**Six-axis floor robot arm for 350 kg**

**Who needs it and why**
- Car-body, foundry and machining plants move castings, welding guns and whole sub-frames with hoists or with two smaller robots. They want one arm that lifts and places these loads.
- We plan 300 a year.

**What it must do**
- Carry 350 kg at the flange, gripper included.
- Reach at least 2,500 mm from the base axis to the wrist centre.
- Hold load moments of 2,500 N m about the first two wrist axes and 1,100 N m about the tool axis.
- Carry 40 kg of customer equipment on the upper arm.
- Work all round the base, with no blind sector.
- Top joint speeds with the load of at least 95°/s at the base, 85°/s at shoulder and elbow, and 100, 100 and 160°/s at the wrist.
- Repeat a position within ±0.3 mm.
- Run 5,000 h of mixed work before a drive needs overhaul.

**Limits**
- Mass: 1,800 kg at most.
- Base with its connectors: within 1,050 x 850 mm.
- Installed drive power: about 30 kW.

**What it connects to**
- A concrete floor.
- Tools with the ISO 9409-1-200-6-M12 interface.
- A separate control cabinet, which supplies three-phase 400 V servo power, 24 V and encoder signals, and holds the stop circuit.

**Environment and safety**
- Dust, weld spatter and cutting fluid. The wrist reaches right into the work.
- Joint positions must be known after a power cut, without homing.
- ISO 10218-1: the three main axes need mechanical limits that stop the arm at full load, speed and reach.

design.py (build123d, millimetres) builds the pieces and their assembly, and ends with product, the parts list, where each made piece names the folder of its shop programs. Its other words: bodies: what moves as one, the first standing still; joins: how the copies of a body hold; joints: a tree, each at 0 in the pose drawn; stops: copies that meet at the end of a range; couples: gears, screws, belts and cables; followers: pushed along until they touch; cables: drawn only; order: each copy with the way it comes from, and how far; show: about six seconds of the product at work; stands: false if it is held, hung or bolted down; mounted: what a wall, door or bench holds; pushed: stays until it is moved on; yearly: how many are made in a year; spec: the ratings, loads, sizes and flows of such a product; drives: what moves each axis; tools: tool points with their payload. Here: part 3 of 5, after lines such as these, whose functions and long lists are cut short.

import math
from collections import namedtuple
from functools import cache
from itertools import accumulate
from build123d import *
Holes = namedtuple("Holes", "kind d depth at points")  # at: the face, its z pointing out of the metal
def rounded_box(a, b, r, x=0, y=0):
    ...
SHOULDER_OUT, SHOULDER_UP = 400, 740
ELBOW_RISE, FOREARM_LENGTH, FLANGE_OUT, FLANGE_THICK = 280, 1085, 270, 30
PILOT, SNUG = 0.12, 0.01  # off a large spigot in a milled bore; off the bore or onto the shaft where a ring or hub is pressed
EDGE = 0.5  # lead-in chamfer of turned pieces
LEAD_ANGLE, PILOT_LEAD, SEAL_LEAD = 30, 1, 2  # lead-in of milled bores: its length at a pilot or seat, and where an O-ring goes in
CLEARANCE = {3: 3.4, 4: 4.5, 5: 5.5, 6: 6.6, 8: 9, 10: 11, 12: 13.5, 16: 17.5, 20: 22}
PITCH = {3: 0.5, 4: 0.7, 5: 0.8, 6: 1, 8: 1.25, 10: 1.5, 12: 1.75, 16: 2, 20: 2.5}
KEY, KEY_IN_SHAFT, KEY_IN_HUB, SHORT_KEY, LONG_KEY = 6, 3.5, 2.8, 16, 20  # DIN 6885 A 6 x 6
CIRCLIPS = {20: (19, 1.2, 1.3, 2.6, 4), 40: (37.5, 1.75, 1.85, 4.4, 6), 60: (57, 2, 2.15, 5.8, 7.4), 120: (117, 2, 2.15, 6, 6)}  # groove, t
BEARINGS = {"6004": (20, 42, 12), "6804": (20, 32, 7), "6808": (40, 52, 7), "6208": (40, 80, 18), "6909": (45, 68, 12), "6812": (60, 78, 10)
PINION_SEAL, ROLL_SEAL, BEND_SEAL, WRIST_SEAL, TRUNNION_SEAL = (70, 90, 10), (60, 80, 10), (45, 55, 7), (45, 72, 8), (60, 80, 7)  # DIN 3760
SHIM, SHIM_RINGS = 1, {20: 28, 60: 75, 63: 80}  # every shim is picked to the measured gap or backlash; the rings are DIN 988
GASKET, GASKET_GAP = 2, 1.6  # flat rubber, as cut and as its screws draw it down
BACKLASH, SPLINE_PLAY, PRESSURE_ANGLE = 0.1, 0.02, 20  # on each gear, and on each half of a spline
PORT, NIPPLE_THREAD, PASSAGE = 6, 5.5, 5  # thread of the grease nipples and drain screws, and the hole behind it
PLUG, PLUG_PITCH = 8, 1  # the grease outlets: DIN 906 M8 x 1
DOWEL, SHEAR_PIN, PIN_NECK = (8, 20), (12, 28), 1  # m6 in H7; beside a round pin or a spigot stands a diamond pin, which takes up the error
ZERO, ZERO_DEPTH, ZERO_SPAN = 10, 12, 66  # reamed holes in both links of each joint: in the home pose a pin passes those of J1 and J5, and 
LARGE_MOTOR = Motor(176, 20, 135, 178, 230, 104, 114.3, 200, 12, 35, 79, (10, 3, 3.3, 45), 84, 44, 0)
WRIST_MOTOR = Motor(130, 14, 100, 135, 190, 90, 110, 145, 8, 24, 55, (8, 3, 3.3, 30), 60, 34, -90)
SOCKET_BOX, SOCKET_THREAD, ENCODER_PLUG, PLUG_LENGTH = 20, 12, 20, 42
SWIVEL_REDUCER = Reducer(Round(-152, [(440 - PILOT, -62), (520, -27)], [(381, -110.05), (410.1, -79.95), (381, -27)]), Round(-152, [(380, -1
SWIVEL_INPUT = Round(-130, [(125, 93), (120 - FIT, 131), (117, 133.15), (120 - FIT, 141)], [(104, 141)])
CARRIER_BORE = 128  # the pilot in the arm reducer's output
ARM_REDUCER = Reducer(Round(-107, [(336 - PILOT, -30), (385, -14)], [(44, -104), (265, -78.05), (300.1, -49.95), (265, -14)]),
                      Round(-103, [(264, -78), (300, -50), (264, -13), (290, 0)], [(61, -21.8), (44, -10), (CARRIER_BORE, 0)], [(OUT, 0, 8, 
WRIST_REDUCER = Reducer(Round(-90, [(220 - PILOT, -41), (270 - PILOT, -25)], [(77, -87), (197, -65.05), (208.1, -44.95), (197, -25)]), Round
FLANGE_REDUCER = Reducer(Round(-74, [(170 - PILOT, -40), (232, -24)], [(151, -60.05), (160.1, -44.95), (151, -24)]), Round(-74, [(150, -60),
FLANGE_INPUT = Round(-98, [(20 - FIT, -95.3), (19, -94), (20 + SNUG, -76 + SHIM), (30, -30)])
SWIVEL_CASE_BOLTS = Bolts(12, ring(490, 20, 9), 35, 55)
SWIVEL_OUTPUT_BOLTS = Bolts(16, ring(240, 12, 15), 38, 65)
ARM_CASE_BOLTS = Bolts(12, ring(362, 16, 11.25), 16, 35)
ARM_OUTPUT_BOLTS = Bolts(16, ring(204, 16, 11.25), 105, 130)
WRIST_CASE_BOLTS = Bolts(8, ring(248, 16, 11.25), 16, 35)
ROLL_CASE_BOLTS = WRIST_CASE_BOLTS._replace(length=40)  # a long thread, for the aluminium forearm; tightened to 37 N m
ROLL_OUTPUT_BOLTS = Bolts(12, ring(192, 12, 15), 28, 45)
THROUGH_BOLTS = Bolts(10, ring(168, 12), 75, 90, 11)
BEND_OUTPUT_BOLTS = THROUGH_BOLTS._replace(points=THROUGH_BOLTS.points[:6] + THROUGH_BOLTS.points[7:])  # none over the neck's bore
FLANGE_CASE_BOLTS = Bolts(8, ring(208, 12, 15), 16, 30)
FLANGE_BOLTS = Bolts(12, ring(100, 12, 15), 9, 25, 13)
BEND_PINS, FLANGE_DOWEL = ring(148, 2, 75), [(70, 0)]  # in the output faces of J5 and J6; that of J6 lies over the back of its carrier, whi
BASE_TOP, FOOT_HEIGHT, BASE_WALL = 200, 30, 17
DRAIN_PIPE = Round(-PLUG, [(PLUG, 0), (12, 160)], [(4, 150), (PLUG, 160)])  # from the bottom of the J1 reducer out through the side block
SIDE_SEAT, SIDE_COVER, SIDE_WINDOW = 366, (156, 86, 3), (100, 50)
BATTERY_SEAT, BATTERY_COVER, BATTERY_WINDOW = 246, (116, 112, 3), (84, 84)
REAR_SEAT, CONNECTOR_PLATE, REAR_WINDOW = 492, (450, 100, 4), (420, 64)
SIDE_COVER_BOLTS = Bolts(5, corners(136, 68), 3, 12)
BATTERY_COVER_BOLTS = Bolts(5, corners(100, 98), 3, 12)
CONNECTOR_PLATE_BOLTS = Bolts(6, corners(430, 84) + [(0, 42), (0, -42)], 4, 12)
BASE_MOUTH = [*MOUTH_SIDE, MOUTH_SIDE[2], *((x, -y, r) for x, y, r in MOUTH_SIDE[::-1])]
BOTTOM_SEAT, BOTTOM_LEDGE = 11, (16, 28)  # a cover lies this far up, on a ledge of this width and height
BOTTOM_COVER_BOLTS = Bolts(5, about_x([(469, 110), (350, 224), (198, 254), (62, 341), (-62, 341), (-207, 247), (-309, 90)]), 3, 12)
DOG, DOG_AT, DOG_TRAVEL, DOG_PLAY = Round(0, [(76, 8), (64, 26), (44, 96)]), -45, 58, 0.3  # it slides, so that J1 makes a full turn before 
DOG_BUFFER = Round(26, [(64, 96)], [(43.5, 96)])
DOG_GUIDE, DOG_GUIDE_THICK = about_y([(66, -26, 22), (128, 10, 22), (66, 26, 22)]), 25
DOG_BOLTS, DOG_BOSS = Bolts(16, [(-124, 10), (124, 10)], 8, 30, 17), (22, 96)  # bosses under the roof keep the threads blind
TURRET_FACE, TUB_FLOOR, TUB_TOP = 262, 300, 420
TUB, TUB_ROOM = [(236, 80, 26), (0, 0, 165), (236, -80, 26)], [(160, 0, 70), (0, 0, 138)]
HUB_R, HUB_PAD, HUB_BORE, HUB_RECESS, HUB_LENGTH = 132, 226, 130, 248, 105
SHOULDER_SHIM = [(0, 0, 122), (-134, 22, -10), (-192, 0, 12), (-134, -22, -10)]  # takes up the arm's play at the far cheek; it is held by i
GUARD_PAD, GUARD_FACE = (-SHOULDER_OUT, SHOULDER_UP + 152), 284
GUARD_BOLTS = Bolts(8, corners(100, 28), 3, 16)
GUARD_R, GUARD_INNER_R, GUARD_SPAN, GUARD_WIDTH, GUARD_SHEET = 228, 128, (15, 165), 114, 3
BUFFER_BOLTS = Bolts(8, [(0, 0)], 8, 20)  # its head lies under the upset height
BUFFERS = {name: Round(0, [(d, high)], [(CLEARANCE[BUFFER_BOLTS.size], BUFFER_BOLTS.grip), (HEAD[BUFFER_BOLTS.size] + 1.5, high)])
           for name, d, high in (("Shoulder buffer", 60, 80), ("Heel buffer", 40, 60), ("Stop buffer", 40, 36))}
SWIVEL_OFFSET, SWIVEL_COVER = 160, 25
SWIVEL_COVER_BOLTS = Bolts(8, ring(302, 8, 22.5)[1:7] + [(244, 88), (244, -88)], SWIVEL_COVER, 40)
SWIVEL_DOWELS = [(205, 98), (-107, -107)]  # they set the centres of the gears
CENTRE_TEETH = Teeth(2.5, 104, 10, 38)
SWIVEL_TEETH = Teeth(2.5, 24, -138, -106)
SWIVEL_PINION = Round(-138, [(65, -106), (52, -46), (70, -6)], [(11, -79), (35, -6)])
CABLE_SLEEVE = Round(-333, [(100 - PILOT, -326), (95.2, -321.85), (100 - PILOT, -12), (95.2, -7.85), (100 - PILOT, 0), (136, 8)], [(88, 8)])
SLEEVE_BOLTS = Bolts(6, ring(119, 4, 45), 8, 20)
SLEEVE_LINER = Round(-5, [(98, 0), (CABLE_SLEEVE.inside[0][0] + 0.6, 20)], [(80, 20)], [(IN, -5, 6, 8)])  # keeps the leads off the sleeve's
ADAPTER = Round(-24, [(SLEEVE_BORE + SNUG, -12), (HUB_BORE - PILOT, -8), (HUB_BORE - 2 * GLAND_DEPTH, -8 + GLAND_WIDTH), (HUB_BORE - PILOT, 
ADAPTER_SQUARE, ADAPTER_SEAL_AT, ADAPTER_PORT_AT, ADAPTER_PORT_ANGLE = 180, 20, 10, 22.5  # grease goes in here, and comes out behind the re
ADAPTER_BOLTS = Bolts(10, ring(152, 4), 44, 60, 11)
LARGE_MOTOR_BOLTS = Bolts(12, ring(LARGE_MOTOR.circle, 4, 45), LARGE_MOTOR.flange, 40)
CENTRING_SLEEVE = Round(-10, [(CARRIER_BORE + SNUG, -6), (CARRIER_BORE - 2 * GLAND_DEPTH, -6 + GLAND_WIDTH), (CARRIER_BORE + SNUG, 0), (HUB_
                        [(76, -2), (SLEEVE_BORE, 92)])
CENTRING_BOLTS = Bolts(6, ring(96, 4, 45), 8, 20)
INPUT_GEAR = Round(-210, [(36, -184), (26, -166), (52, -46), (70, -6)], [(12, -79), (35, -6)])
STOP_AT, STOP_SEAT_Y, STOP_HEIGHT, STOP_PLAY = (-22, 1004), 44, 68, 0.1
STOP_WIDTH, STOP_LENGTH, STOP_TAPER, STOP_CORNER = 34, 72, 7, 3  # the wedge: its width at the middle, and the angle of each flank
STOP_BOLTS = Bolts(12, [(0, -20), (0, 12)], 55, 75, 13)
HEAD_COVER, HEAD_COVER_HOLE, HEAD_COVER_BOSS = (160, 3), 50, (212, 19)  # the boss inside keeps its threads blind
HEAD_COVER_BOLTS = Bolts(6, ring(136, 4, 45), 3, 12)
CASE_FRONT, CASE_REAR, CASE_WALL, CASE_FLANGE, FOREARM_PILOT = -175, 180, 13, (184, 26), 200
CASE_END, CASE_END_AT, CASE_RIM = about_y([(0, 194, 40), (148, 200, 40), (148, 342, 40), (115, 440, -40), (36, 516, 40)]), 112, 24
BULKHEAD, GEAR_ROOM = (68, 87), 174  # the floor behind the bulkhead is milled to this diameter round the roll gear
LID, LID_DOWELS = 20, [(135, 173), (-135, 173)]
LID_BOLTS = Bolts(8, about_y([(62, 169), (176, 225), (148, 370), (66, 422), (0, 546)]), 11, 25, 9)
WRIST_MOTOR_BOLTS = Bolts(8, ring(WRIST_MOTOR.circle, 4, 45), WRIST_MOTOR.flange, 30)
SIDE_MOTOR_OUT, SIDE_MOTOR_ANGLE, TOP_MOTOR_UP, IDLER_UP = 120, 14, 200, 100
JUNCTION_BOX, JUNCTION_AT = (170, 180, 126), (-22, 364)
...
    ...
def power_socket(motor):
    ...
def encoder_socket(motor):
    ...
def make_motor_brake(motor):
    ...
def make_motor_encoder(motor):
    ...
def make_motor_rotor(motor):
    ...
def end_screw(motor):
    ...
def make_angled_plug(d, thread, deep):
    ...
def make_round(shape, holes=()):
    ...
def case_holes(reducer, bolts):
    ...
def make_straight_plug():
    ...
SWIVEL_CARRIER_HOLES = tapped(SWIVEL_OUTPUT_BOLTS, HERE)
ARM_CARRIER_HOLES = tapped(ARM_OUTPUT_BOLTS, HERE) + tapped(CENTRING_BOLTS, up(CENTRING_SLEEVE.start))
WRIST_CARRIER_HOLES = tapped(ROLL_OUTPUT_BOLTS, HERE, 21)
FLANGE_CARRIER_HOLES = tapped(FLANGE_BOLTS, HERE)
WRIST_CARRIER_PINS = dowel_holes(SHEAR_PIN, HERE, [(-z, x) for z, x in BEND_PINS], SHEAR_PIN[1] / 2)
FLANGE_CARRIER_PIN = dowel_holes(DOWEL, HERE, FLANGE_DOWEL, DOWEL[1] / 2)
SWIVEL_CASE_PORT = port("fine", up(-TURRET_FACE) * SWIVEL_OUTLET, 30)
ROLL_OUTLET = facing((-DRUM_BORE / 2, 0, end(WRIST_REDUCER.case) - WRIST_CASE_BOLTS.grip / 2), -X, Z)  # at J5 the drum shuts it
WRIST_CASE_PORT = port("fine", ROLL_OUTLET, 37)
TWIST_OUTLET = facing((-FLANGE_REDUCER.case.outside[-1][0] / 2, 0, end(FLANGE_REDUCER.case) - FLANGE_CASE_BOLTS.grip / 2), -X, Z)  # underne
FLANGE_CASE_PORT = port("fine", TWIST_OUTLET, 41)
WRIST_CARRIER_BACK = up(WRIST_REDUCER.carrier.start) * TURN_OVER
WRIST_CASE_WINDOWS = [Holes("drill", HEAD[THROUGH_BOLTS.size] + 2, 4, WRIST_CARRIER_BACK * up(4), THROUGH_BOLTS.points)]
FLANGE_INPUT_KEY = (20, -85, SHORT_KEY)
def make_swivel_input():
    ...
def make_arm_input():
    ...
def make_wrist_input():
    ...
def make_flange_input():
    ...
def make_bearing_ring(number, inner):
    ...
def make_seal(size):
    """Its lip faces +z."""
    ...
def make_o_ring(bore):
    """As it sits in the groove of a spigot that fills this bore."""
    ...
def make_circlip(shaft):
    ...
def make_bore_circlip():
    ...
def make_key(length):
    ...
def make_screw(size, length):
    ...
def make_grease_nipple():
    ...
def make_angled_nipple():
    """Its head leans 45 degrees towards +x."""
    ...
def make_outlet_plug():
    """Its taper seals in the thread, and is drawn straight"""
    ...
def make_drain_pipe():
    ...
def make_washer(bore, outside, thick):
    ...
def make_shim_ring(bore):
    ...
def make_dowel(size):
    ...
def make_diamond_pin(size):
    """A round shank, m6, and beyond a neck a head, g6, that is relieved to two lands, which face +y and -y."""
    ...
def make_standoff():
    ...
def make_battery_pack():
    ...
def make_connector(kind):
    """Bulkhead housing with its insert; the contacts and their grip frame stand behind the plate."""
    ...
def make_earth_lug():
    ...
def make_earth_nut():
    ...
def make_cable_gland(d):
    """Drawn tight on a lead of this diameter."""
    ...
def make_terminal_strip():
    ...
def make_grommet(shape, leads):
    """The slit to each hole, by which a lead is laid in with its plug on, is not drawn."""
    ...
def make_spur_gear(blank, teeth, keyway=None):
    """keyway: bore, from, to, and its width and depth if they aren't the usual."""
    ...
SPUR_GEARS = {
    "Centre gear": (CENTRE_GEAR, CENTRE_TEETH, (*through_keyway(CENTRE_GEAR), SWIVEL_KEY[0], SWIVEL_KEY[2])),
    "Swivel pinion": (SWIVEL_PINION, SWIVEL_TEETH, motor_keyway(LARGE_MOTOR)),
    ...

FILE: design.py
def bevel_blank(bevel):
    """Outside and inside of a mitre gear's blank, as points (r, z)."""
    pitch, step = bevel.module * bevel.count / 2, bevel.module / math.sqrt(2)
    toe = 1 - bevel.width / (pitch * math.sqrt(2))
    inner = max(bevel.recess / 2, 2 * toe * pitch - bevel.front)
    tip, shoulder = (toe * (pitch + step), toe * (pitch - step)), pitch + 1.6 * step
    outside = [tip, (pitch + step, pitch - step), (pitch - 1.6 * step, shoulder), (bevel.hub / 2, shoulder), (bevel.hub / 2, bevel.back - 1), (bevel.land / 2, bevel.back - 1), (bevel.land / 2, bevel.back)]
    inside = [tip, *([(inner, 2 * toe * pitch - inner)] if bevel.recess else []), (inner, bevel.front), (bevel.bore / 2, bevel.front), (bevel.bore / 2, bevel.back - EDGE), (bevel.bore / 2 + EDGE, bevel.back)]
    return outside, inside


def bevel_gap(bevel):
    """A gap's flank on the back cone, and the plane that it lies in; every flank line runs to the apex."""
    return gap_flank(bevel.module, bevel.count * math.sqrt(2), BACKLASH), facing((0, 0, bevel.module * bevel.count), X + Z, X - Z)


def make_bevel_gear(bevel):
    outside, inside = bevel_blank(bevel)
    flank, back = bevel_gap(bevel)
    with BuildPart() as cutter:
        loft([Pos(back.position * (k - 1)) * back * gap([(k * x, k * y) for x, y in flank]) for k in (0.66, 1.08)], ruled=True)
    with BuildPart() as gear:
        turned(outside + inside[:0:-1])
        with PolarLocations(0, bevel.count, 180 / bevel.count):
            add(cutter.part, mode=CUT)
        hub_keyway(bevel.bore, bevel.front - 1, bevel.back)
    return gear.part


LARGE_BEVEL_KEY, SMALL_BEVEL_KEY = LARGE_BEVEL.back - 11, SMALL_BEVEL.back - 9
SHAFTS = {  # shape, and its keys: diameter, middle, length
    "Roll shaft": (ROLL_SHAFT, [(60, -100, LONG_KEY)]),
    "Roll tube": (ROLL_TUBE, [(60, 150, LONG_KEY), (60, 735, LONG_KEY)]),
    "Bend tube": (BEND_TUBE, [(40, -133, LONG_KEY)]),
    "Bend shaft": (BEND_SHAFT, [(40, FOREARM_LENGTH - LARGE_BEVEL_KEY, LONG_KEY)]),
    "Twist rod": (TWIST_ROD, [(20, -166, LONG_KEY)]),
    "Twist shaft": (TWIST_SHAFT, [(20, FOREARM_LENGTH - SMALL_BEVEL_KEY, SHORT_KEY)]),
    "Bend stub": (BEND_STUB, [(40, LARGE_BEVEL_KEY, LONG_KEY), (60, 100, LONG_KEY)]),
    "Cross shaft": (CROSS_SHAFT, [(20, SMALL_BEVEL_KEY, SHORT_KEY), (20, 109, SHORT_KEY)]),
}
SPLINES = {"Bend shaft": BEND_SPLINE, "Twist rod": TWIST_SPLINE}
SPLINE_SOCKETS = {"Bend tube": (BEND_SPLINE, BEND_SPLINE.start - 3, end(BEND_TUBE)), "Twist shaft": (TWIST_SPLINE, TWIST_SHAFT.start, TWIST_SPLINE.end + 3)}
ROLL_SOCKET = (ROLL_SHAFT.inside[2][0], ROLL_SHAFT.inside[1][1] + 6, end(ROLL_SHAFT))


def make_shaft(name):
    shape, keys = SHAFTS[name]
    with BuildPart() as shaft:
        lathe(shape)
        shaft_keyways(keys)
        if name in SPLINES:
            slab(tooth_gaps(SPLINES[name], SPLINE_PLAY), SPLINES[name].start, SPLINES[name].end, mode=CUT)
        if name in SPLINE_SOCKETS:
            teeth, z0, z1 = SPLINE_SOCKETS[name]
            slab(spline_socket(teeth), z0, z1, mode=CUT)
        if shape is ROLL_SHAFT:
            hub_keyway(*ROLL_SOCKET)
    return shaft.part


# ---------------------------------------------------------------- turned and milled pieces
ADAPTER_PORT = spin(ADAPTER_PORT_ANGLE) * facing((ADAPTER.outside[-2][0] / 2 - 4, 0, ADAPTER_PORT_AT), X, Z)
ADAPTER_HOLES = [*clear(ADAPTER_BOLTS, up(end(ADAPTER))), *tapped(LARGE_MOTOR_BOLTS, up(end(ADAPTER)), end(ADAPTER) - ADAPTER.outside[-2][1])]
ADAPTER_PORT_HOLES = [Holes("sink", 12, 4, ADAPTER_PORT * up(4), [(0, 0)]), *port("tap", ADAPTER_PORT, 47.5)]
CARTRIDGE_HOLES = clear(CARTRIDGE_BOLTS, up(CARTRIDGE.start) * TURN_OVER)
CENTRING_SLEEVE_HOLES = clear(CENTRING_BOLTS, up(CENTRING_SLEEVE.start) * TURN_OVER)
CABLE_SLEEVE_HOLES = clear(SLEEVE_BOLTS, up(end(CABLE_SLEEVE)))
TRUNNION_HOLES = clear(TRUNNION_BOLTS, up(end(TRUNNION)))
IDLER_PIN_END = up(IDLER_PIN.start) * TURN_OVER
IDLER_PIN_HOLES = tapped(IDLER_BOLTS, IDLER_PIN_END)
DRUM_PORT = [(0, 60)]
DRUM_COVER_HOLES = [*clear(DRUM_COVER_BOLTS, up(end(DRUM_COVER))), Holes("tap", PORT, end(DRUM_COVER), up(end(DRUM_COVER)), DRUM_PORT)]
TOOL_FACE = up(end(TOOL_FLANGE))
TOOL_FLANGE_HOLES = [*clear(FLANGE_BOLTS, up(TOOL_FLANGE.inside[1][1])), Holes("tap", 12, 20, TOOL_FACE, TOOL_THREADS), Holes("ream", 12, 16, TOOL_FACE, TOOL_DOWEL)]
TOOL_FLANGE_PINS = [dowel_holes(DOWEL, TURN_OVER, FLANGE_DOWEL), zero_hole(facing((TOOL_FLANGE.outside[0][0] / 2, 0, POINTER_AT + POINTER_ZERO[0] + ZERO_SPAN - TWIST_FACE), X, Z))]


def make_motor_adapter():
    with BuildPart() as adapter:
        lathe(ADAPTER)
        brick(ADAPTER_SQUARE, ADAPTER_SQUARE, ADAPTER.start, end(ADAPTER), mode=Mode.INTERSECT)
        bore_holes(ADAPTER_HOLES + ADAPTER_PORT_HOLES)
    return adapter.part


def make_trunnion():
    with BuildPart() as trunnion:
        lathe(TRUNNION)
        brick(TRUNNION_FLATS, 2 * TRUNNION_FLATS, TRUNNION.start, end(TRUNNION), mode=Mode.INTERSECT)
        bore_holes(TRUNNION_HOLES)
    return trunnion.part


SWIVEL_PORTS = [(-30, 105), (-30, -105)]  # grease inlet and vent
SWIVEL_COVER_BORES = [((0, 0), CABLE_SLEEVE.outside[0][0] + PILOT), ((SWIVEL_OFFSET, 0), HUB_BORE)]
SWIVEL_COVER_HOLES = [*clear(SWIVEL_COVER_BOLTS, up(SWIVEL_COVER)), *tapped(SLEEVE_BOLTS, up(SWIVEL_COVER)), *tapped(ADAPTER_BOLTS, Pos(SWIVEL_OFFSET, 0, SWIVEL_COVER), SWIVEL_COVER),
                      Holes("tap", PORT, SWIVEL_COVER, up(SWIVEL_COVER), SWIVEL_PORTS), dowel_holes(DOWEL, up(SWIVEL_COVER), SWIVEL_DOWELS, SWIVEL_COVER)]


def make_swivel_cover():
    with BuildPart() as cover:
        slab(around(TUB), 0, SWIVEL_COVER)
        for centre, d in SWIVEL_COVER_BORES:
            rod(d, 0, SWIVEL_COVER, Pos(*centre), CUT)
            lead_in(d, Pos(*centre, SWIVEL_COVER), SEAL_LEAD)
        bore_holes(SWIVEL_COVER_HOLES)
    return cover.part


SIDE_MOTOR = (SIDE_MOTOR_OUT * math.cos(math.radians(SIDE_MOTOR_ANGLE)), ELBOW_RISE + SIDE_MOTOR_OUT * math.sin(math.radians(SIDE_MOTOR_ANGLE)))
LID_MOTORS = [(-SIDE_MOTOR[0], SIDE_MOTOR[1]), SIDE_MOTOR, (0, ELBOW_RISE + TOP_MOTOR_UP)]  # J4, J5, J6
LID_PORTS, LEAD_CLAMP_FACE = [(0, 335), (0, 186)], Pos(*LEAD_CLAMP_AT, LID) * spin(90)
LID_SEAT = [(BEARINGS["6004"][1] + 2 * SNUG, BEARINGS["6004"][2]), (35, BEARINGS["6004"][2] + 1)]
LID_HOLES = [*clear(LID_BOLTS, up(LID)), *(h for p in LID_MOTORS for h in tapped(WRIST_MOTOR_BOLTS, Pos(*p, LID), LID)), Holes("tap", PORT, LID, up(LID), LID_PORTS),
             *tapped(CLAMPS["Lead clamp"].bolts, LEAD_CLAMP_FACE, 14)]
LID_INNER_HOLES = [dowel_holes(DOWEL, TURN_OVER, [(y, -z) for y, z in LID_DOWELS]), Holes("ream", 20, LID, TURN_OVER, [(0, -ELBOW_RISE - IDLER_UP)])]


def make_gear_case_lid():
    with BuildPart() as lid:
        slab(around(CASE_END), 0, LID)
        for centre in LID_MOTORS:
            rod(WRIST_MOTOR.pilot + PILOT, 0, LID, Pos(*centre), CUT)
            lead_in(WRIST_MOTOR.pilot + PILOT, Pos(*centre, LID))
        for d, depth in LID_SEAT:
            rod(d, 0, depth, Pos(0, ELBOW_RISE), CUT)
        lead_in(LID_SEAT[0][0], Pos(0, ELBOW_RISE) * TURN_OVER)
        bore_holes(LID_HOLES + LID_INNER_HOLES)
    return lid.part


DOG_SLOTS = [(DOG.outside[0][0] + 2 * DOG_PLAY, DOG.outside[0][1] + DOG_PLAY), (DOG.outside[1][0] + DOG_PLAY, DOG_GUIDE_THICK)]  # width, height
DOG_GUIDE_HOLES = clear(DOG_BOLTS, up(DOG_GUIDE_THICK))
STOP_BLOCK_OUTLINE, STOP_BLOCK_HOLES = wedge(STOP_LENGTH, STOP_CORNER), clear(STOP_BOLTS, up(STOP_HEIGHT))


def make_dog_guide():
    with BuildPart() as guide:
        slab(around(DOG_GUIDE), 0, DOG_GUIDE_THICK)
        for width, height in DOG_SLOTS:
            slab(key_outline(2 * DOG_TRAVEL + width - DOG_PLAY, width), 0, height, mode=CUT)
        bore_holes(DOG_GUIDE_HOLES)
    return guide.part


def make_stop_block():
    with BuildPart() as block:
        slab(around(STOP_BLOCK_OUTLINE), 0, STOP_HEIGHT)
        bore_holes(STOP_BLOCK_HOLES)
    return block.part


def clamp_length(clamp):
    return 2 * (clamp.bolts.points[1][0] + CLAMP_END)


def clamp_row(clamp):
    """Where the leads of a clamp lie along it."""
    edges = [0, *accumulate(d + CLAMP_GAP for d in clamp.leads)]
    return [(a + b - edges[-1]) / 2 for a, b in zip(edges, edges[1:])]


def clamp_holes(clamp):
    """The two screw holes, then the notches."""
    wide, high = CLAMP_HALF
    notches = [Holes("drill", d - CLAMP_SQUEEZE, wide, SIDE * up(wide / 2), [(x, high) for lead, x in zip(clamp.leads, clamp_row(clamp)) if lead == d]) for d in sorted(set(clamp.leads))]
    return clear(clamp.bolts._replace(grip=high), up(high)) + notches


def make_clamp_half(clamp):
    with BuildPart() as half:
        brick(clamp_length(clamp), CLAMP_HALF[0], 0, CLAMP_HALF[1])
        bore_holes(clamp_holes(clamp))
    return half.part


# ---------------------------------------------------------------- sheet pieces
def make_sheet(circles, thickness, holes, windows=()):
    with BuildPart() as sheet:
        slab(around(circles), 0, thickness)
        for window in windows:
            slab(around(window), 0, thickness, mode=CUT)
        bore_holes(holes)
    return sheet.part


def cover(size, bolts, *more):
    return rounded_box(*size[:2], 5), size[2], [*clear(bolts, up(size[2])), *more]


STANDOFFS = [(BOARD_AT[0] + x, BOARD_AT[1] + y) for x, y in BOARD_BOLTS.points] + [(BATTERY_AT[0] + x, BATTERY_AT[1] + y) for x, y in BATTERY_BOLTS.points]
PLATE_TOP = up(CONNECTOR_PLATE[2])
SHEETS = {
    "Side cover": cover(SIDE_COVER, SIDE_COVER_BOLTS),
    "Bottom cover": (grown(BASE_MOUTH, -1), BOTTOM_COVER_BOLTS.grip, clear(BOTTOM_COVER_BOLTS, up(BOTTOM_COVER_BOLTS.grip))),
    "Battery cover": cover(BATTERY_COVER, BATTERY_COVER_BOLTS, Holes("drill", STANDOFF[1], BATTERY_COVER[2], up(BATTERY_COVER[2]), [(-x, y) for x, y in STANDOFFS])),
    "Connector plate": (*cover(CONNECTOR_PLATE, CONNECTOR_PLATE_BOLTS, *tapped(EARTH_BOLTS, PLATE_TOP * Pos(*PLATE_EARTH), CONNECTOR_PLATE[2]),
                               *(h for kind, x in CONNECTOR_ROW for h in tapped(kind.bolts, PLATE_TOP * Pos(x, 0), CONNECTOR_PLATE[2]))),
                        [rounded_box(*kind.cutout, 2, x) for kind, x in CONNECTOR_ROW]),
    "Junction lid": cover((*JUNCTION_BOX[:2], JUNCTION_LID_BOLTS.grip), JUNCTION_LID_BOLTS),
    "Shoulder shim": (SHOULDER_SHIM, SHIM, clear(ARM_OUTPUT_BOLTS._replace(grip=SHIM), up(SHIM)), [[(0, 0, HUB_BORE / 2 + 1)]]),
    "Cartridge shim": ([(0, 0, CARTRIDGE.outside[0][0] / 2)], SHIM, clear(CARTRIDGE_BOLTS._replace(grip=SHIM), up(SHIM)), [[(0, 0, NECK_BORE / 2 + 1)]]),  # sets the mesh of both bevel gears in the neck
    "Wrist cover": (SIDE_CASE, SIDE_COVER_THICK, [*clear(WRIST_COVER_BOLTS, up(SIDE_COVER_THICK)), Holes("tap", PORT, SIDE_COVER_THICK, up(SIDE_COVER_THICK), WRIST_COVER_PORTS),
                                                  Holes("drill", CLEARANCE[ZERO], SIDE_COVER_THICK, up(SIDE_COVER_THICK), [(NECK_ZERO, 0)])]),
    "Pointer": ([(POINTER[0] / 2 - 8, 0, 8), *rounded_box(*POINTER[:2], 4, 0)[1:3]], POINTER[2],
                [*clear(POINTER_BOLTS, up(POINTER[2])), Holes("drill", CLEARANCE[ZERO], POINTER[2], up(POINTER[2]), [POINTER_ZERO])]),
}


def gasket(circles, bolts, window):
    return circles, GASKET, clear(bolts._replace(grip=GASKET), up(GASKET)), [window]


GASKETS = {
    "Side gasket": gasket(SHEETS["Side cover"][0], SIDE_COVER_BOLTS, rounded_box(*SIDE_WINDOW, 6)),
    "Battery gasket": gasket(SHEETS["Battery cover"][0], BATTERY_COVER_BOLTS, rounded_box(*BATTERY_WINDOW, 6)),
    "Plate gasket": gasket(SHEETS["Connector plate"][0], CONNECTOR_PLATE_BOLTS, rounded_box(*REAR_WINDOW, 6)),
    "Junction gasket": gasket(SHEETS["Junction lid"][0], JUNCTION_LID_BOLTS, JUNCTION_ROOM),
    "Bottom gasket": gasket(SHEETS["Bottom cover"][0], BOTTOM_COVER_BOLTS, grown(BASE_MOUTH, -BOTTOM_LEDGE[0])),
}
HOUSING_GASKETS = {f"{name} connector gasket": gasket(rounded_box(*kind.size[:2], 4), kind.bolts, rounded_box(*kind.cutout, 2)) for name, kind in (("Power", POWER_CONNECTOR), ("Signal", SIGNAL_CONNECTOR))}

HEAD_COVER_HOLES = clear(HEAD_COVER_BOLTS, up(HEAD_COVER[1]))
GUARD_TIPS = [[(r * math.cos(math.radians(a)), r * math.sin(math.radians(a)), 6) for r in (GUARD_INNER_R + 6.1, GUARD_R - 5.9)] for a in (GUARD_SPAN[0] - 2, GUARD_SPAN[1] + 2)]
GUARD_OUTLINE = [*GUARD_TIPS[0], (0, 0, GUARD_R), *GUARD_TIPS[1][::-1], (0, 0, -GUARD_INNER_R)]
GUARD_HOLES = clear(GUARD_BOLTS, Pos(0, GUARD_PAD[1] - SHOULDER_UP, GUARD_SHEET))


def make_head_cover():
    d, thickness = HEAD_COVER
    with BuildPart() as disc:
        rod(d, 0, thickness)
        rod(HEAD_COVER_HOLE, 0, thickness, mode=CUT)
        bore_holes(HEAD_COVER_HOLES)
    return disc.part


def sector(r0, r1, a0, a1):
    point = lambda r, a: Vector(r, 0).rotate(Axis.Z, a)
    with BuildSketch() as flat:
        with BuildLine():
            for r in (r0, r1):
                ThreePointArc(point(r, a0), point(r, (a0 + a1) / 2), point(r, a1))
            for a in (a0, a1):
                Line(point(r0, a), point(r1, a))
        make_face()
    return flat.sketch


def make_guard_plate():
    with BuildPart() as plate:
        slab(around(GUARD_OUTLINE), 0, GUARD_SHEET)
        bore_holes(GUARD_HOLES)
    return plate.part


def make_guard_hood():
    with BuildPart() as hood:
        slab(sector(GUARD_R - GUARD_SHEET, GUARD_R, *GUARD_SPAN), -GUARD_WIDTH, 0)
    return hood.part


def make_backup_board():
    with BuildPart() as board:
        brick(*BOARD[:2], 0, BOARD[2])
        bore_holes([Holes("drill", 3.2, BOARD[2], up(BOARD[2]), BOARD_BOLTS.points)])
    return board.part


# ---------------------------------------------------------------- where everything sits
def seats(bolts, *faces):
    """The screws of a joint whose clamped piece lies on each of these faces."""
    return [face * Pos(x, y, bolts.grip) for face in faces for x, y in bolts.points]


def screws(bolts, *faces):
    return [seat * make_screw(bolts.size, bolts.length) for seat in seats(bolts, *faces)]


def groove(shape, k=0):
    """Where the k-th outside groove of a turned shape starts."""
    rows = shape.outside
    return up([a[1] for a, b, c in zip(rows, rows[1:], rows[2:]) if a[0] > b[0] < c[0]][k])


def clip(d, shape, far=False, k=0):
    """A circlip lies against the side of its groove that faces the gear."""
    return groove(shape, k) * up((CIRCLIPS[d][2] - CIRCLIPS[d][1]) * far) * spin(-90)


def keys(name, at):
    return [at * key_seat(d, z) for d, z, _ in SHAFTS[name][1]]


SWIVEL = up(TURRET_FACE)
SWIVEL_TOP = up(TUB_TOP + SWIVEL_COVER)
HUBS = [NEAR_HUB, FAR_HUB, ELBOW * ELBOW_HUB]
ARM_SEATS = [ARM * face for face in (*FOOT_FACES, HEAD_SEAT)]
ADAPTERS = [SWIVEL_TOP * Pos(SWIVEL_OFFSET, 0), *(hub * up(HUB_LENGTH) for hub in HUBS)]  # J1, J2 near, J2 far, J3
LARGE_MOTORS = [adapter * up(end(ADAPTER)) for adapter in ADAPTERS]
LARGE_ROTORS = [LARGE_MOTORS[0] * spin(meshed(CENTRE_TEETH, SWIVEL_TEETH, 0)), *LARGE_MOTORS[1:]]
LID_FACE = ELBOW * CASE_END_FACE
SIDE_BEARING = 90 - SIDE_MOTOR_ANGLE
WRIST_FLANGES = [FOREARM * Pos(z - ELBOW_RISE, y, -CASE_REAR - LID) for y, z in LID_MOTORS]  # J4, J5, J6
WRIST_MOTORS = [at * spin(plugs) * TURN_OVER for at, plugs in zip(WRIST_FLANGES, (180, 90, 90))]
IDLER_ANGLE = meshed(TWIST_TEETH, ELBOW_IDLER_TEETH, 0)
PINION_ANGLES = [meshed(ROLL_TEETH, ROLL_PINION_TEETH, -SIDE_BEARING), meshed(BEND_TEETH, BEND_PINION_TEETH, SIDE_BEARING), meshed(ELBOW_IDLER_TEETH, TWIST_PINION_TEETH, 0, IDLER_ANGLE)]
WRIST_ROTORS = [at * spin(angle) * TURN_OVER for at, angle in zip(WRIST_FLANGES, PINION_ANGLES)]
IDLERS = [FOREARM * Pos(IDLER_UP, 0, -CASE_REAR) * spin(IDLER_ANGLE), WRIST * WRIST_IDLER_SEAT]
ROLL, TWIST = WRIST * up(ROLL_FACE), WRIST * up(TWIST_FACE)
BEND = WRIST * facing((0, BEND_FACE, 0), -Y, -Z)
BEND_AXIS, BACKWARD = WRIST * facing((0, 0, 0), Y, -Z), WRIST * TURN_OVER
CROSSES = [WRIST * axis for axis in CROSS_AXES]
TWIST_APEX = WRIST * up(CROSS_OFFSET)
DRUM_COVER_FACE = WRIST * ALONG_Y * up(DRUM_FAR)
WRIST_COVER_SEAT = WRIST * WRIST_COVER_FACE
GUARD = SHOULDER * facing((0, GUARD_FACE, 0), Y, -X)
IN_GAP = up((GASKET_GAP - GASKET) / 2)  # a gasket is drawn as cut, and so reaches into both faces
SIDE_COVER_SEAT, BATTERY_COVER_SEAT, PLATE_SEAT, BOTTOM_COVER_SEAT = (face * up(GASKET_GAP) for face in (SIDE_COVER_FACE, BATTERY_FACE, REAR_FACE, BOTTOM_FACE))
BATTERY_INSIDE = BATTERY_COVER_SEAT * up(BATTERY_COVER[2]) * Rot(0, 180, 0)
BOARD_FACE, BATTERY_SHELF = (BATTERY_INSIDE * Pos(*at, STANDOFF[0]) for at in (BOARD_AT, BATTERY_AT))
CONNECTOR_FACES = [PLATE_SEAT * PLATE_TOP * Pos(x, 0) for _, x in CONNECTOR_ROW]
CONNECTORS = [face * up(GASKET_GAP) for face in CONNECTOR_FACES]
EARTHS = [PLATE_SEAT * Pos(*PLATE_EARTH) * Rot(0, 180, 0) * spin(90), *BASE_EARTH_FACES, ARM * ARM_EARTH_FACE]
CLAMP_FACES = {"Harness clamp": BAR_FACE, "Trunk clamp": ARM * POST_FACE, "Lead clamp": LID_FACE * LEAD_CLAMP_FACE}
STOP_BUFFER_SEATS = [ELBOW * seat for seat in ELBOW_SEATS]
BEVEL_BACKS = [at * up(SMALL_BEVEL.back) for at in (*CROSSES, TWIST_APEX)]
BEVEL_BEARING_FACE = WRIST * up(CARTRIDGE.inside[2][1] + BEARINGS["6208"][2])
SLEEVE_MOUTH, HEAD_MOUTH = SWIVEL_TOP * up(end(CABLE_SLEEVE)), ARM * HEAD_COVER_FACE
JUNCTION = ELBOW * JUNCTION_FACE
JUNCTION_LID_SEAT = JUNCTION * JUNCTION_RIM * up(GASKET_GAP)
GLAND_SEATS = {size: [JUNCTION * GLAND_WALL * Pos(y, z) for d, y, z in GLANDS + INLETS if d == size] for size in GLAND_SIZES}
LARGE_PLUGS = [motor * power_socket(LARGE_MOTOR) for motor in LARGE_MOTORS]
WRIST_PLUGS = [motor * power_socket(WRIST_MOTOR) * spin(angle) for motor, angle in zip(WRIST_MOTORS, (90, 0, 0))]
ENCODER_PLUGS = [motor * encoder_socket(LARGE_MOTOR) for motor in LARGE_MOTORS] + [motor * encoder_socket(WRIST_MOTOR) for motor in WRIST_MOTORS]
BEARING_SEATS = {  # place, what carries the outer ring, what carries the inner ring
    "6004": [(FOREARM * up(TWIST_ROD.start), "Gear case lid-1", "Twist rod-1"),
             *((at * up(ELBOW_IDLER.inside[0][1]), gear, f"Idler pin-{k}") for k, (at, gear) in enumerate(zip(IDLERS, ("Elbow idler-1", "Wrist idler-1")), 1)),
             *((at * up(z), f"Trunnion-{k}", f"Cross shaft-{k}") for k, at in enumerate(CROSSES, 1) for z in (TRUNNION.start, TRUNNION.inside[1][1]))],
    "6804": [(FOREARM * up(BEND_TUBE.start), "Bend tube-1", "Twist rod-1"), (FOREARM * up(BEND_SHAFT.inside[0][1]), "Bend shaft-1", "Twist shaft-1"),
             (FOREARM * up(BEND_TUBE.inside[1][1]), "Bend tube-1", "Twist rod-1")],
    "6808": [(FOREARM * up(ROLL_SHAFT.start), "Roll shaft-1", "Bend tube-1")],
    "6909": [(WRIST * up(CARTRIDGE.inside[1][1] - BEARINGS["6909"][2]), "Cartridge-1", "Bend shaft-1")],
    "6208": [(WRIST * up(CARTRIDGE.inside[2][1]), "Cartridge-1", "Bend shaft-1")],
    "6812": [(FOREARM * up(-BULKHEAD[1]), "Elbow housing-1", "Roll shaft-1"), (WRIST * ALONG_Y * up(KNUCKLE_NEAR + KNUCKLE_SEATS[0][1]), "Wrist body-1", "Trunnion-1")],
}
NIPPLES = [SWIVEL_TOP * Pos(*SWIVEL_PORTS[0]), LID_FACE * Pos(*LID_PORTS[0], LID), DRUM_COVER_FACE * Pos(*DRUM_PORT[0], end(DRUM_COVER)), FOREARM * FOREARM_PORT]
DRAINS = [SWIVEL_TOP * Pos(*SWIVEL_PORTS[1]), LID_FACE * Pos(*LID_PORTS[1], LID), *(WRIST_COVER_SEAT * Pos(*p, SIDE_COVER_THICK) for p in WRIST_COVER_PORTS)]
OUTLETS = [SWIVEL_OUTLET * up(end(DRAIN_PIPE)), *(ARM * at for at in (*FOOT_OUTLETS, HEAD_OUTLET)), ROLL * ROLL_OUTLET, TWIST * TWIST_OUTLET]  # J1, J2 near, J2 far, J3, J4, J6


def end_screws(rotors, pinion, motor):
    """The screw that draws a pinion onto its motor's shaft."""
    return [at * up(end_screw_seat(pinion)) * TURN_OVER * make_screw(end_screw(motor), end_screw_length(pinion, motor)) for at in rotors]


def end_screw_seat(pinion):
    return pinion.inside[0][1] if len(pinion.inside) > 2 else pinion.start


def end_screw_length(pinion, motor):
    return 10 * round((-motor.shaft_end - end_screw_seat(pinion) + 2 * end_screw(motor)) / 10)


def rings(number, inner):
    piece = make_bearing_ring(number, inner)
    return [at * piece for at, _, _ in BEARING_SEATS[number]]


def placed(piece, places):
    return [at * piece for at in places]


def halves(name):
    return placed(make_clamp_half(CLAMPS[name]), [CLAMP_FACES[name], CLAMP_FACES[name] * up(CLAMP_BOLTS.grip) * TURN_OVER])


def dowels(pin, face, points):
    return placed(make_dowel(pin), [face * Pos(*p, -pin[1] / 2) for p in points])


def diamond_pin(pin, face, points, way_up=HERE):
    """The second of two locators; its lands lie across the line to the first."""
    (x0, y0), (x1, y1) = points
    return face * Pos(x1, y1) * spin(math.degrees(math.atan2(y1 - y0, x1 - x0))) * way_up * up(-pin[1] / 2) * make_diamond_pin(pin)


if __name__ == "__main__":
    gears = {name: make_spur_gear(*sizes) for name, sizes in SPUR_GEARS.items()}
    shafts = {name: make_shaft(name) for name in SHAFTS}
    sheets = {name: make_sheet(*sizes) for name, sizes in {**SHEETS, **GASKETS, **HOUSING_GASKETS}.items()}
    wrist_carrier = make_round(WRIST_REDUCER.carrier, [*WRIST_CARRIER_HOLES, WRIST_CARRIER_PINS, *clear(THROUGH_BOLTS, WRIST_CARRIER_BACK)])
    assembly = Compound(children=[
        make_base(),  # Base-1
        SIDE_COVER_FACE * IN_GAP * sheets["Side gasket"],  # Side gasket-1
        SIDE_COVER_SEAT * sheets["Side cover"],  # Side cover-1
        BATTERY_FACE * IN_GAP * sheets["Battery gasket"],  # Battery gasket-1
        BATTERY_COVER_SEAT * sheets["Battery cover"],  # Battery cover-1
        BOTTOM_FACE * IN_GAP * sheets["Bottom gasket"],  # Bottom gasket-1
        BOTTOM_COVER_SEAT * sheets["Bottom cover"],  # Bottom cover-1
        *screws(SIDE_COVER_BOLTS, SIDE_COVER_SEAT) + screws(BATTERY_COVER_BOLTS, BATTERY_COVER_SEAT) + screws(BOTTOM_COVER_BOLTS, BOTTOM_COVER_SEAT),  # Base cover screw
        *placed(make_standoff(), [BATTERY_INSIDE * Pos(*p) for p in STANDOFFS]),  # Standoff
        BOARD_FACE * make_backup_board(),  # Backup board-1
        BATTERY_SHELF * make_battery_pack(),  # Battery pack-1
        *screws(BOARD_BOLTS, BOARD_FACE) + screws(BATTERY_BOLTS, BATTERY_SHELF),  # Board screw
        REAR_FACE * IN_GAP * sheets["Plate gasket"],  # Plate gasket-1
        PLATE_SEAT * sheets["Connector plate"],  # Connector plate-1
        *screws(CONNECTOR_PLATE_BOLTS, PLATE_SEAT),  # Connector plate screw
        *placed(IN_GAP * sheets["Power connector gasket"], CONNECTOR_FACES[:2]),  # Power connector gasket
        CONNECTOR_FACES[2] * IN_GAP * sheets["Signal connector gasket"],  # Signal connector gasket-1
        *placed(make_connector(POWER_CONNECTOR), CONNECTORS[:2]),  # Power connector
        CONNECTORS[2] * make_connector(SIGNAL_CONNECTOR),  # Signal connector-1
        *screws(POWER_CONNECTOR.bolts, *CONNECTORS[:2]) + screws(SIGNAL_CONNECTOR.bolts, CONNECTORS[2]),  # Connector screw
        *placed(make_earth_lug(), EARTHS),  # Earth lug
        *screws(EARTH_BOLTS, *EARTHS),  # Earth screw
        EARTHS[0] * TURN_OVER * PLATE_TOP * make_earth_nut(),  # Earth nut-1
        *halves("Harness clamp"),  # Harness clamp
        *halves("Trunk clamp"),  # Trunk clamp
        *halves("Lead clamp"),  # Lead clamp
        *placed(make_washer(*CLAMP_WASHER), [seat for name, face in CLAMP_FACES.items() for seat in seats(CLAMPS[name].bolts, face)]),  # Clamp washer
        *[screw for name, face in CLAMP_FACES.items() for screw in screws(CLAMPS[name].bolts, face * up(CLAMP_WASHER[2]))],  # Clamp screw
        DOG_FACE * Pos(DOG_AT, 0) * make_round(DOG),  # Stop dog-1
        DOG_FACE * Pos(DOG_AT, 0) * make_round(DOG_BUFFER),  # Dog buffer-1
        DOG_FACE * make_dog_guide(),  # Dog guide-1
        *screws(DOG_BOLTS, DOG_FACE),  # Dog guide screw
        SWIVEL * make_round(SWIVEL_REDUCER.case, case_holes(SWIVEL_REDUCER, SWIVEL_CASE_BOLTS) + SWIVEL_CASE_PORT),  # Swivel reducer case-1
        SWIVEL * make_round(SWIVEL_REDUCER.carrier, SWIVEL_CARRIER_HOLES),  # Swivel reducer output-1
        SWIVEL * make_swivel_input(),  # Swivel reducer input-1
        *screws(SWIVEL_CASE_BOLTS, up(BASE_TOP)),  # Swivel case screw
        SWIVEL_OUTLET * make_drain_pipe(),  # Drain pipe-1
        make_turret(),  # Turret-1
        BUFFER_SEATS[0] * make_round(BUFFERS["Shoulder buffer"]),  # Shoulder buffer-1
        *placed(make_round(BUFFERS["Heel buffer"]), BUFFER_SEATS[1:]),  # Heel buffer
        *screws(SWIVEL_OUTPUT_BOLTS, SWIVEL),  # Swivel output screw
        SWIVEL * up(SWIVEL_INPUT.outside[0][1]) * gears["Centre gear"],  # Centre gear-1
        SWIVEL * clip(120, SWIVEL_INPUT) * make_circlip(120),  # Circlip 120-1
        up(TUB_TOP) * make_swivel_cover(),  # Swivel cover-1
        *dowels(DOWEL, up(TUB_TOP), SWIVEL_DOWELS[:1]),  # Cover dowel
        diamond_pin(DOWEL, up(TUB_TOP), SWIVEL_DOWELS),  # Diamond pin-1
        *screws(SWIVEL_COVER_BOLTS, up(TUB_TOP)),  # Swivel cover screw
        SWIVEL_TOP * make_round(CABLE_SLEEVE, CABLE_SLEEVE_HOLES),  # Cable sleeve-1
        *placed(make_o_ring(100), [SWIVEL_TOP * groove(CABLE_SLEEVE, k) for k in range(2)]),  # Sleeve O-ring
        *screws(SLEEVE_BOLTS, SWIVEL_TOP),  # Sleeve screw
        SWIVEL_TOP * up(CABLE_SLEEVE.start) * make_round(SLEEVE_LINER),  # Sleeve liner-1
        SLEEVE_MOUTH * make_grommet(SLEEVE_GROMMET, SLEEVE_LEADS),  # Sleeve grommet-1
        *placed(make_motor_adapter(), ADAPTERS),  # Motor adapter
        *placed(make_seal(PINION_SEAL), [at * up(ADAPTER_SEAL_AT + PINION_SEAL[2]) * TURN_OVER for at in ADAPTERS]),  # Pinion seal
        *placed(make_o_ring(HUB_BORE), [at * groove(ADAPTER) for at in ADAPTERS] + [hub * groove(CENTRING_SLEEVE, 1) for hub in HUBS]),  # Hub O-ring
        *placed(make_o_ring(CARRIER_BORE), [hub * groove(CENTRING_SLEEVE) for hub in HUBS]),  # Carrier O-ring
        *screws(ADAPTER_BOLTS, *ADAPTERS),  # Adapter screw
        *placed(make_motor_stator(LARGE_MOTOR), LARGE_MOTORS),  # Large motor stator
        *placed(make_motor_brake(LARGE_MOTOR), LARGE_MOTORS),  # Large motor brake
        *placed(make_motor_encoder(LARGE_MOTOR), LARGE_MOTORS),  # Large motor encoder
        *placed(make_motor_rotor(LARGE_MOTOR), LARGE_ROTORS),  # Large motor rotor
        *screws(LARGE_MOTOR_BOLTS, *LARGE_MOTORS),  # Large motor screw
        *placed(make_angled_plug(LARGE_MOTOR.plug, LARGE_MOTOR.plug - 8, SOCKET_THREAD), LARGE_PLUGS),  # Large power plug
        *placed(make_straight_plug(), ENCODER_PLUGS),  # Encoder plug
        LARGE_ROTORS[0] * gears["Swivel pinion"],  # Swivel pinion-1
        *end_screws(LARGE_ROTORS[:1], SWIVEL_PINION, LARGE_MOTOR),  # Swivel pinion screw
        *placed(gears["Input gear"], LARGE_ROTORS[1:]),  # Input gear
        *end_screws(LARGE_ROTORS[1:], INPUT_GEAR, LARGE_MOTOR),  # Input gear screw
        *placed(make_round(CENTRING_SLEEVE, CENTRING_SLEEVE_HOLES), HUBS),  # Centring sleeve
        *screws(CENTRING_BOLTS, *(hub * up(CENTRING_SLEEVE.start) for hub in HUBS)),  # Centring sleeve screw
        *placed(make_round(ARM_REDUCER.case, case_holes(ARM_REDUCER, ARM_CASE_BOLTS)), [at * up(-ARM_REDUCER.case.outside[0][1]) for at in ARM_SEATS]),  # Arm reducer case
        *placed(make_round(ARM_REDUCER.carrier, ARM_CARRIER_HOLES), HUBS),  # Arm reducer output
        *placed(make_arm_input(), HUBS),  # Arm reducer input
        *screws(ARM_CASE_BOLTS, *ARM_SEATS),  # Arm case screw
        *screws(ARM_OUTPUT_BOLTS, *HUBS),  # Arm output screw
        FAR_HUB * sheets["Shoulder shim"],  # Shoulder shim-1
        GUARD * make_guard_plate(),  # Guard plate-1
        GUARD * make_guard_hood(),  # Guard hood-1
        *screws(GUARD_BOLTS, GUARD_FACES[1]),  # Guard screw
        ARM * make_lower_arm(),  # Lower arm-1

        ARM * STOP_FACE * make_stop_block(),  # Stop block-1
        *placed(make_round(BUFFERS["Stop buffer"]), STOP_BUFFER_SEATS),  # Stop buffer
        *screws(BUFFER_BOLTS, *BUFFER_SEATS, *STOP_BUFFER_SEATS),  # Buffer screw
        *screws(STOP_BOLTS, ARM * STOP_FACE),  # Stop block screw
        ARM * HEAD_COVER_FACE * make_head_cover(),  # Head cover-1
        HEAD_MOUTH * make_grommet(HEAD_GROMMET, HEAD_LEADS),  # Grommet-1
        *screws(HEAD_COVER_BOLTS, ARM * HEAD_COVER_FACE),  # Head cover screw
        ELBOW * make_elbow_housing(),  # Elbow housing-1
        JUNCTION * make_junction_box(),  # Junction box-1
        *screws(JUNCTION_BOLTS, JUNCTION),  # Junction box screw
        JUNCTION * RAIL_FACE * make_terminal_strip(),  # Terminal strip-1
        *screws(RAIL_BOLTS, JUNCTION * RAIL_FACE),  # Rail screw
        *placed(make_cable_gland(4), GLAND_SEATS[4]),  # Cable gland 4
        *placed(make_cable_gland(6), GLAND_SEATS[6]),  # Cable gland 6
        *placed(make_cable_gland(8), GLAND_SEATS[8]),  # Cable gland 8
        *placed(make_cable_gland(12), GLAND_SEATS[12]),  # Cable gland 12
        *placed(make_cable_gland(14), GLAND_SEATS[14]),  # Cable gland 14
        *placed(make_cable_gland(22), GLAND_SEATS[22]),  # Cable gland 22
        JUNCTION * JUNCTION_RIM * IN_GAP * sheets["Junction gasket"],  # Junction gasket-1
        JUNCTION_LID_SEAT * sheets["Junction lid"],  # Junction lid-1
        *screws(JUNCTION_LID_BOLTS, JUNCTION_LID_SEAT),  # Junction lid screw
        LID_FACE * make_gear_case_lid(),  # Gear case lid-1
        *dowels(DOWEL, LID_FACE, LID_DOWELS[:1]),  # Lid dowel
        diamond_pin(DOWEL, LID_FACE, LID_DOWELS),  # Diamond pin-2
        *screws(LID_BOLTS, LID_FACE),  # Lid screw
        *placed(make_motor_stator(WRIST_MOTOR), WRIST_MOTORS),  # Wrist motor stator
        *placed(make_motor_brake(WRIST_MOTOR), WRIST_MOTORS),  # Wrist motor brake
        *placed(make_motor_encoder(WRIST_MOTOR), WRIST_MOTORS),  # Wrist motor encoder
        *placed(make_motor_rotor(WRIST_MOTOR), WRIST_ROTORS),  # Wrist motor rotor
        *screws(WRIST_MOTOR_BOLTS, *WRIST_MOTORS),  # Wrist motor screw
        *placed(make_angled_plug(WRIST_MOTOR.plug, WRIST_MOTOR.plug - 8, SOCKET_THREAD), WRIST_PLUGS),  # Wrist power plug
        WRIST_ROTORS[0] * gears["Roll pinion"],  # Roll pinion-1
        WRIST_ROTORS[1] * gears["Bend pinion"],  # Bend pinion-1
        WRIST_ROTORS[2] * gears["Twist pinion"],  # Twist pinion-1
        *end_screws(WRIST_ROTORS[:1], ROLL_PINION, WRIST_MOTOR),  # Roll pinion screw
        *end_screws(WRIST_ROTORS[1:2], BEND_PINION, WRIST_MOTOR),  # Bend pinion screw
        *end_screws(WRIST_ROTORS[2:], TWIST_PINION, WRIST_MOTOR),  # Twist pinion screw
        *placed(make_round(IDLER_PIN, IDLER_PIN_HOLES), IDLERS),  # Idler pin
        IDLERS[0] * up(-LID) * TURN_OVER * make_washer(*IDLER_WASHER),  # Idler washer-1
        *screws(IDLER_BOLTS, IDLERS[0] * IDLER_PIN_END),  # Idler screw
        IDLERS[0] * gears["Elbow idler"],  # Elbow idler-1
        IDLERS[1] * gears["Wrist idler"],  # Wrist idler-1
        FOREARM * gears["Roll gear"],  # Roll gear-1
        FOREARM * gears["Bend gear"],  # Bend gear-1
        FOREARM * gears["Twist gear"],  # Twist gear-1
        FOREARM * shafts["Roll shaft"],  # Roll shaft-1
        FOREARM * shafts["Roll tube"],  # Roll tube-1
        FOREARM * shafts["Bend tube"],  # Bend tube-1
        FOREARM * shafts["Bend shaft"],  # Bend shaft-1
        FOREARM * shafts["Twist rod"],  # Twist rod-1
        FOREARM * shafts["Twist shaft"],  # Twist shaft-1
        BEND_AXIS * shafts["Bend stub"],  # Bend stub-1
        *placed(shafts["Cross shaft"], CROSSES),  # Cross shaft
        *placed(make_key(LONG_KEY), [at for name in ("Roll shaft", "Roll tube", "Bend tube", "Bend shaft", "Twist rod") for at in keys(name, FOREARM)] + keys("Bend stub", BEND_AXIS)),  # Long key
        *placed(make_key(SHORT_KEY), keys("Twist shaft", FOREARM) + keys("Cross shaft", CROSSES[0]) + keys("Cross shaft", CROSSES[1]) + [TWIST * key_seat(*FLANGE_INPUT_KEY[:2])]),  # Short key
        *placed(make_shim_ring(20), BEVEL_BACKS),  # Shim ring 20
        BEND_AXIS * up(BEND_STUB.outside[-2][1]) * make_shim_ring(60),  # Shim ring 60-1
        *placed(make_circlip(60), [FOREARM * clip(60, ROLL_SHAFT, True), FOREARM * clip(60, ROLL_TUBE)]),  # Circlip 60
        *placed(make_circlip(40), [FOREARM * clip(40, BEND_TUBE, True), FOREARM * clip(40, BEND_SHAFT, k=-1), BEND_AXIS * clip(40, BEND_STUB, True)]),  # Circlip 40
        *placed(make_circlip(20), [*(at * clip(20, IDLER_PIN) for at in IDLERS), FOREARM * clip(20, TWIST_SHAFT), TWIST * clip(20, FLANGE_INPUT, True)]),  # Circlip 20
        *placed(make_circlip(20), [at * seat for at in CROSSES for seat in (clip(20, CROSS_SHAFT, True), clip(20, CROSS_SHAFT, k=1))]),  # Circlip 20
        *rings("6004", False),  # Bearing 6004 outer ring
        *rings("6004", True),  # Bearing 6004 inner ring
        *rings("6804", False),  # Bearing 6804 outer ring
        *rings("6804", True),  # Bearing 6804 inner ring
        *rings("6808", False),  # Bearing 6808 outer ring
        *rings("6808", True),  # Bearing 6808 inner ring
        *rings("6909", False),  # Bearing 6909 outer ring
        *rings("6909", True),  # Bearing 6909 inner ring
        *rings("6208", False),  # Bearing 6208 outer ring
        *rings("6208", True),  # Bearing 6208 inner ring
        *rings("6812", False),  # Bearing 6812 outer ring
        *rings("6812", True),  # Bearing 6812 inner ring
        FOREARM * make_forearm(),  # Forearm-1
        *placed(make_washer(*FOREARM_WASHER), seats(FOREARM_BOLTS, ELBOW * ROOT_FACE)),  # Forearm washer
        *screws(FOREARM_BOLTS, ELBOW * ROOT_FACE * up(FOREARM_WASHER[2])),  # Forearm screw
        FOREARM * up(ROLL_SEAL_AT) * make_seal(ROLL_SEAL),  # Roll seal-1
        FOREARM * up(BEND_SEAL_AT) * make_seal(BEND_SEAL),  # Bend seal-1
        *placed(make_round(WRIST_REDUCER.case, case_holes(WRIST_REDUCER, WRIST_CASE_BOLTS) + WRIST_CASE_WINDOWS + WRIST_CASE_PORT), [ROLL, BEND]),  # Wrist reducer case
        *placed(wrist_carrier, [ROLL, BEND]),  # Wrist reducer output
        *placed(make_wrist_input(), [ROLL, BEND]),  # Wrist reducer input
        *screws(ROLL_CASE_BOLTS, FOREARM * up(FOREARM_TIP)),  # Roll case screw
        *screws(WRIST_CASE_BOLTS, WRIST * ALONG_Y * up(DRUM_SEAT)),  # Wrist case screw
        WRIST * make_wrist_body(),  # Wrist body-1
        *screws(ROLL_OUTPUT_BOLTS, ROLL),  # Roll output screw
        *screws(BEND_OUTPUT_BOLTS, WRIST * BEND_SEAT),  # Bend output screw
        *(diamond_pin(SHEAR_PIN, WRIST * BEND_SEAT, [(0, 0), point], TURN_OVER) for point in BEND_PINS),  # Diamond shear pin
        WRIST * make_round(CARTRIDGE, CARTRIDGE_HOLES),  # Cartridge-1
        BEVEL_BEARING_FACE * make_shim_ring(63),  # Shim ring 63-1
        BEVEL_BEARING_FACE * up(SHIM) * make_bore_circlip(),  # Bore circlip-1
        WRIST * CARTRIDGE_FACE * sheets["Cartridge shim"],  # Cartridge shim-1
        WRIST * groove(CARTRIDGE) * make_o_ring(NECK_BORE),  # Cartridge O-ring-1
        *screws(CARTRIDGE_BOLTS, WRIST * CARTRIDGE_FACE * up(SHIM)),  # Cartridge screw
        WRIST * up(CARTRIDGE.start) * make_seal(WRIST_SEAL),  # Wrist seal-1
        *placed(make_bevel_gear(LARGE_BEVEL), [BACKWARD, BEND_AXIS]),  # Large bevel gear
        *placed(make_bevel_gear(SMALL_BEVEL), [BACKWARD, *CROSSES, TWIST_APEX]),  # Small bevel gear
        WRIST * make_tilt_housing(),  # Tilt housing-1
        *placed(make_trunnion(), CROSSES),  # Trunnion
        WRIST * KNUCKLE_FACE * TURN_OVER * make_seal(TRUNNION_SEAL),  # Trunnion seal-1
        *placed(make_o_ring(TRUNNION_BORE), [at * groove(TRUNNION) for at in CROSSES]),  # Trunnion O-ring
        *screws(TRUNNION_BOLTS, *(at * up(-SIDE_CASE_FLOOR) for at in CROSSES)),  # Trunnion screw
        *placed(gears["Cross gear"], CROSSES),  # Cross gear
        WRIST_COVER_SEAT * sheets["Wrist cover"],  # Wrist cover-1
        DRUM_COVER_FACE * make_round(DRUM_COVER, DRUM_COVER_HOLES),  # Drum cover-1
        DRUM_COVER_FACE * groove(DRUM_COVER) * make_o_ring(DRUM_BORE),  # Drum O-ring-1
        *screws(WRIST_COVER_BOLTS, WRIST_COVER_SEAT) + screws(DRUM_COVER_BOLTS, DRUM_COVER_FACE),  # Wrist cover screw
        TWIST * make_round(FLANGE_REDUCER.case, case_holes(FLANGE_REDUCER, FLANGE_CASE_BOLTS) + FLANGE_CASE_PORT),  # Flange reducer case-1
        TWIST * make_round(FLANGE_REDUCER.carrier, [*FLANGE_CARRIER_HOLES, FLANGE_CARRIER_PIN]),  # Flange reducer output-1
        TWIST * make_flange_input(),  # Flange reducer input-1
        *screws(FLANGE_CASE_BOLTS, WRIST * up(BARREL_FACE)),  # Flange case screw
        TWIST * make_round(TOOL_FLANGE, TOOL_FLANGE_HOLES + TOOL_FLANGE_PINS),  # Tool flange-1
        diamond_pin(DOWEL, TWIST, [(0, 0), *FLANGE_DOWEL]),  # Diamond pin-3
        *screws(FLANGE_BOLTS, TWIST),  # Tool flange screw
        WRIST * POINTER_FACE * sheets["Pointer"],  # Pointer-1
        *screws(POINTER_BOLTS, WRIST * POINTER_FACE),  # Pointer screw
        *placed(make_grease_nipple(), NIPPLES),  # Grease nipple
        *placed(make_angled_nipple(), [at * ADAPTER_PORT for at in ADAPTERS]),  # Angled nipple
        *placed(make_screw(PORT, 8), DRAINS),  # Drain screw
        *placed(make_outlet_plug(), OUTLETS),  # Outlet plug
    ])


# ---------------------------------------------------------------- the product
GREEN, BLACK, STEEL, DARK_STEEL = "#d6e8c6 paint", "#1b1c20 paint", "ground steel", "blackened steel"
IRON, LIGHT, CAST_LIGHT, SOFT_LIGHT, ACETAL = "ductile iron", "aluminium 6061-T6", "aluminium A356", "aluminium 1050-H14", "acetal (POM)"
GEAR_STEEL, SHAFT_STEEL, PLAIN_STEEL, PLATE_STEEL = "case-hardening steel 16MnCr5", "alloy steel 42CrMo4", "steel C45", "mild steel S235"
LARGE_TORQUE, WRIST_TORQUE = 35, 13
OVERLOAD, START_STOP = 3, 2.5  # what a motor gives for a moment, and what a reducer is allowed, as multiples of their torques
MOTOR_FITTINGS = "5000 rpm at most, with shaft seal, 24 V spring-applied brake, absolute encoder and thermistor"
LARGE_NAME = f"AC servo motor 5.5 kW 400 V, 176 flange, {LARGE_TORQUE} N m at 1500 rpm, {MOTOR_FITTINGS}"
WRIST_NAME = f"AC servo motor 2.7 kW 400 V, 130 flange, {WRIST_TORQUE} N m at 2000 rpm, {MOTOR_FITTINGS}"


def xyz(at):
    return [round(v, 3) for v in at.position]


def way(at, sign=1):
    return [round(sign * v, 6) for v in Plane(at).z_dir]


def each(name, *numbers):
    return [f"{name}-{k}" for k in numbers]


def run(name, count, first=1):
    return each(name, *range(first, first + count))


def batch(name, bolts, k=0, skip=0):
    """The screws of the k-th joint of a kind."""
    return run(name, len(bolts.points), skip + k * len(bolts.points) + 1)


def made(name, material, finish):
    return {name: {"folder": name.lower().replace(" ", "_"), "material": material, "finish": finish}}


def bought(name, material, finish, grams, threads=()):
    return {"bought": name, "material": material, "finish": finish, "grams": grams, **({"threads": list(threads)} if threads else {})}


def thread(at, d, length, pitch=None, male=False):
    return {"male": male, "d": d, "pitch": pitch or PITCH[d], "from": xyz(at), "to": xyz(at * up(length))}


def threads(patterns):
    return [thread(holes.at * Pos(*p), holes.d, -holes.depth, PLUG_PITCH * (holes.kind == "fine")) for holes in patterns if holes.kind in ("tap", "fine") for p in holes.points]


def cap_screw(size, length, finish=DARK_STEEL):
    return {"bought": f"ISO4762 M{size}x{length}", "finish": finish}


def motor_pieces(name, motor, title, amps, grams):
    return {f"{name} motor stator": bought(title, "steel", BLACK, grams[0]),
            f"{name} motor brake": bought(title, "steel", BLACK, grams[1], [thread(power_socket(motor), motor.plug - 8, SOCKET_THREAD, 1.5, True)]),
            f"{name} motor encoder": bought(title, "aluminium", BLACK, grams[2], [thread(encoder_socket(motor), ENCODER_PLUG - 4, 8, 1, True)]),
            f"{name} motor rotor": bought(title, "steel", STEEL, grams[3], [thread(up(-motor.shaft_end), end_screw(motor), 28)]),
            f"{name} power plug": bought(f"angled servo power plug M{motor.plug - 8}, keyed, 4 poles of {amps} A and 2 brake poles, 600 V", "aluminium", BLACK, 7 * motor.plug, [thread(HERE, motor.plug - 8, SOCKET_THREAD, 1.5)])}
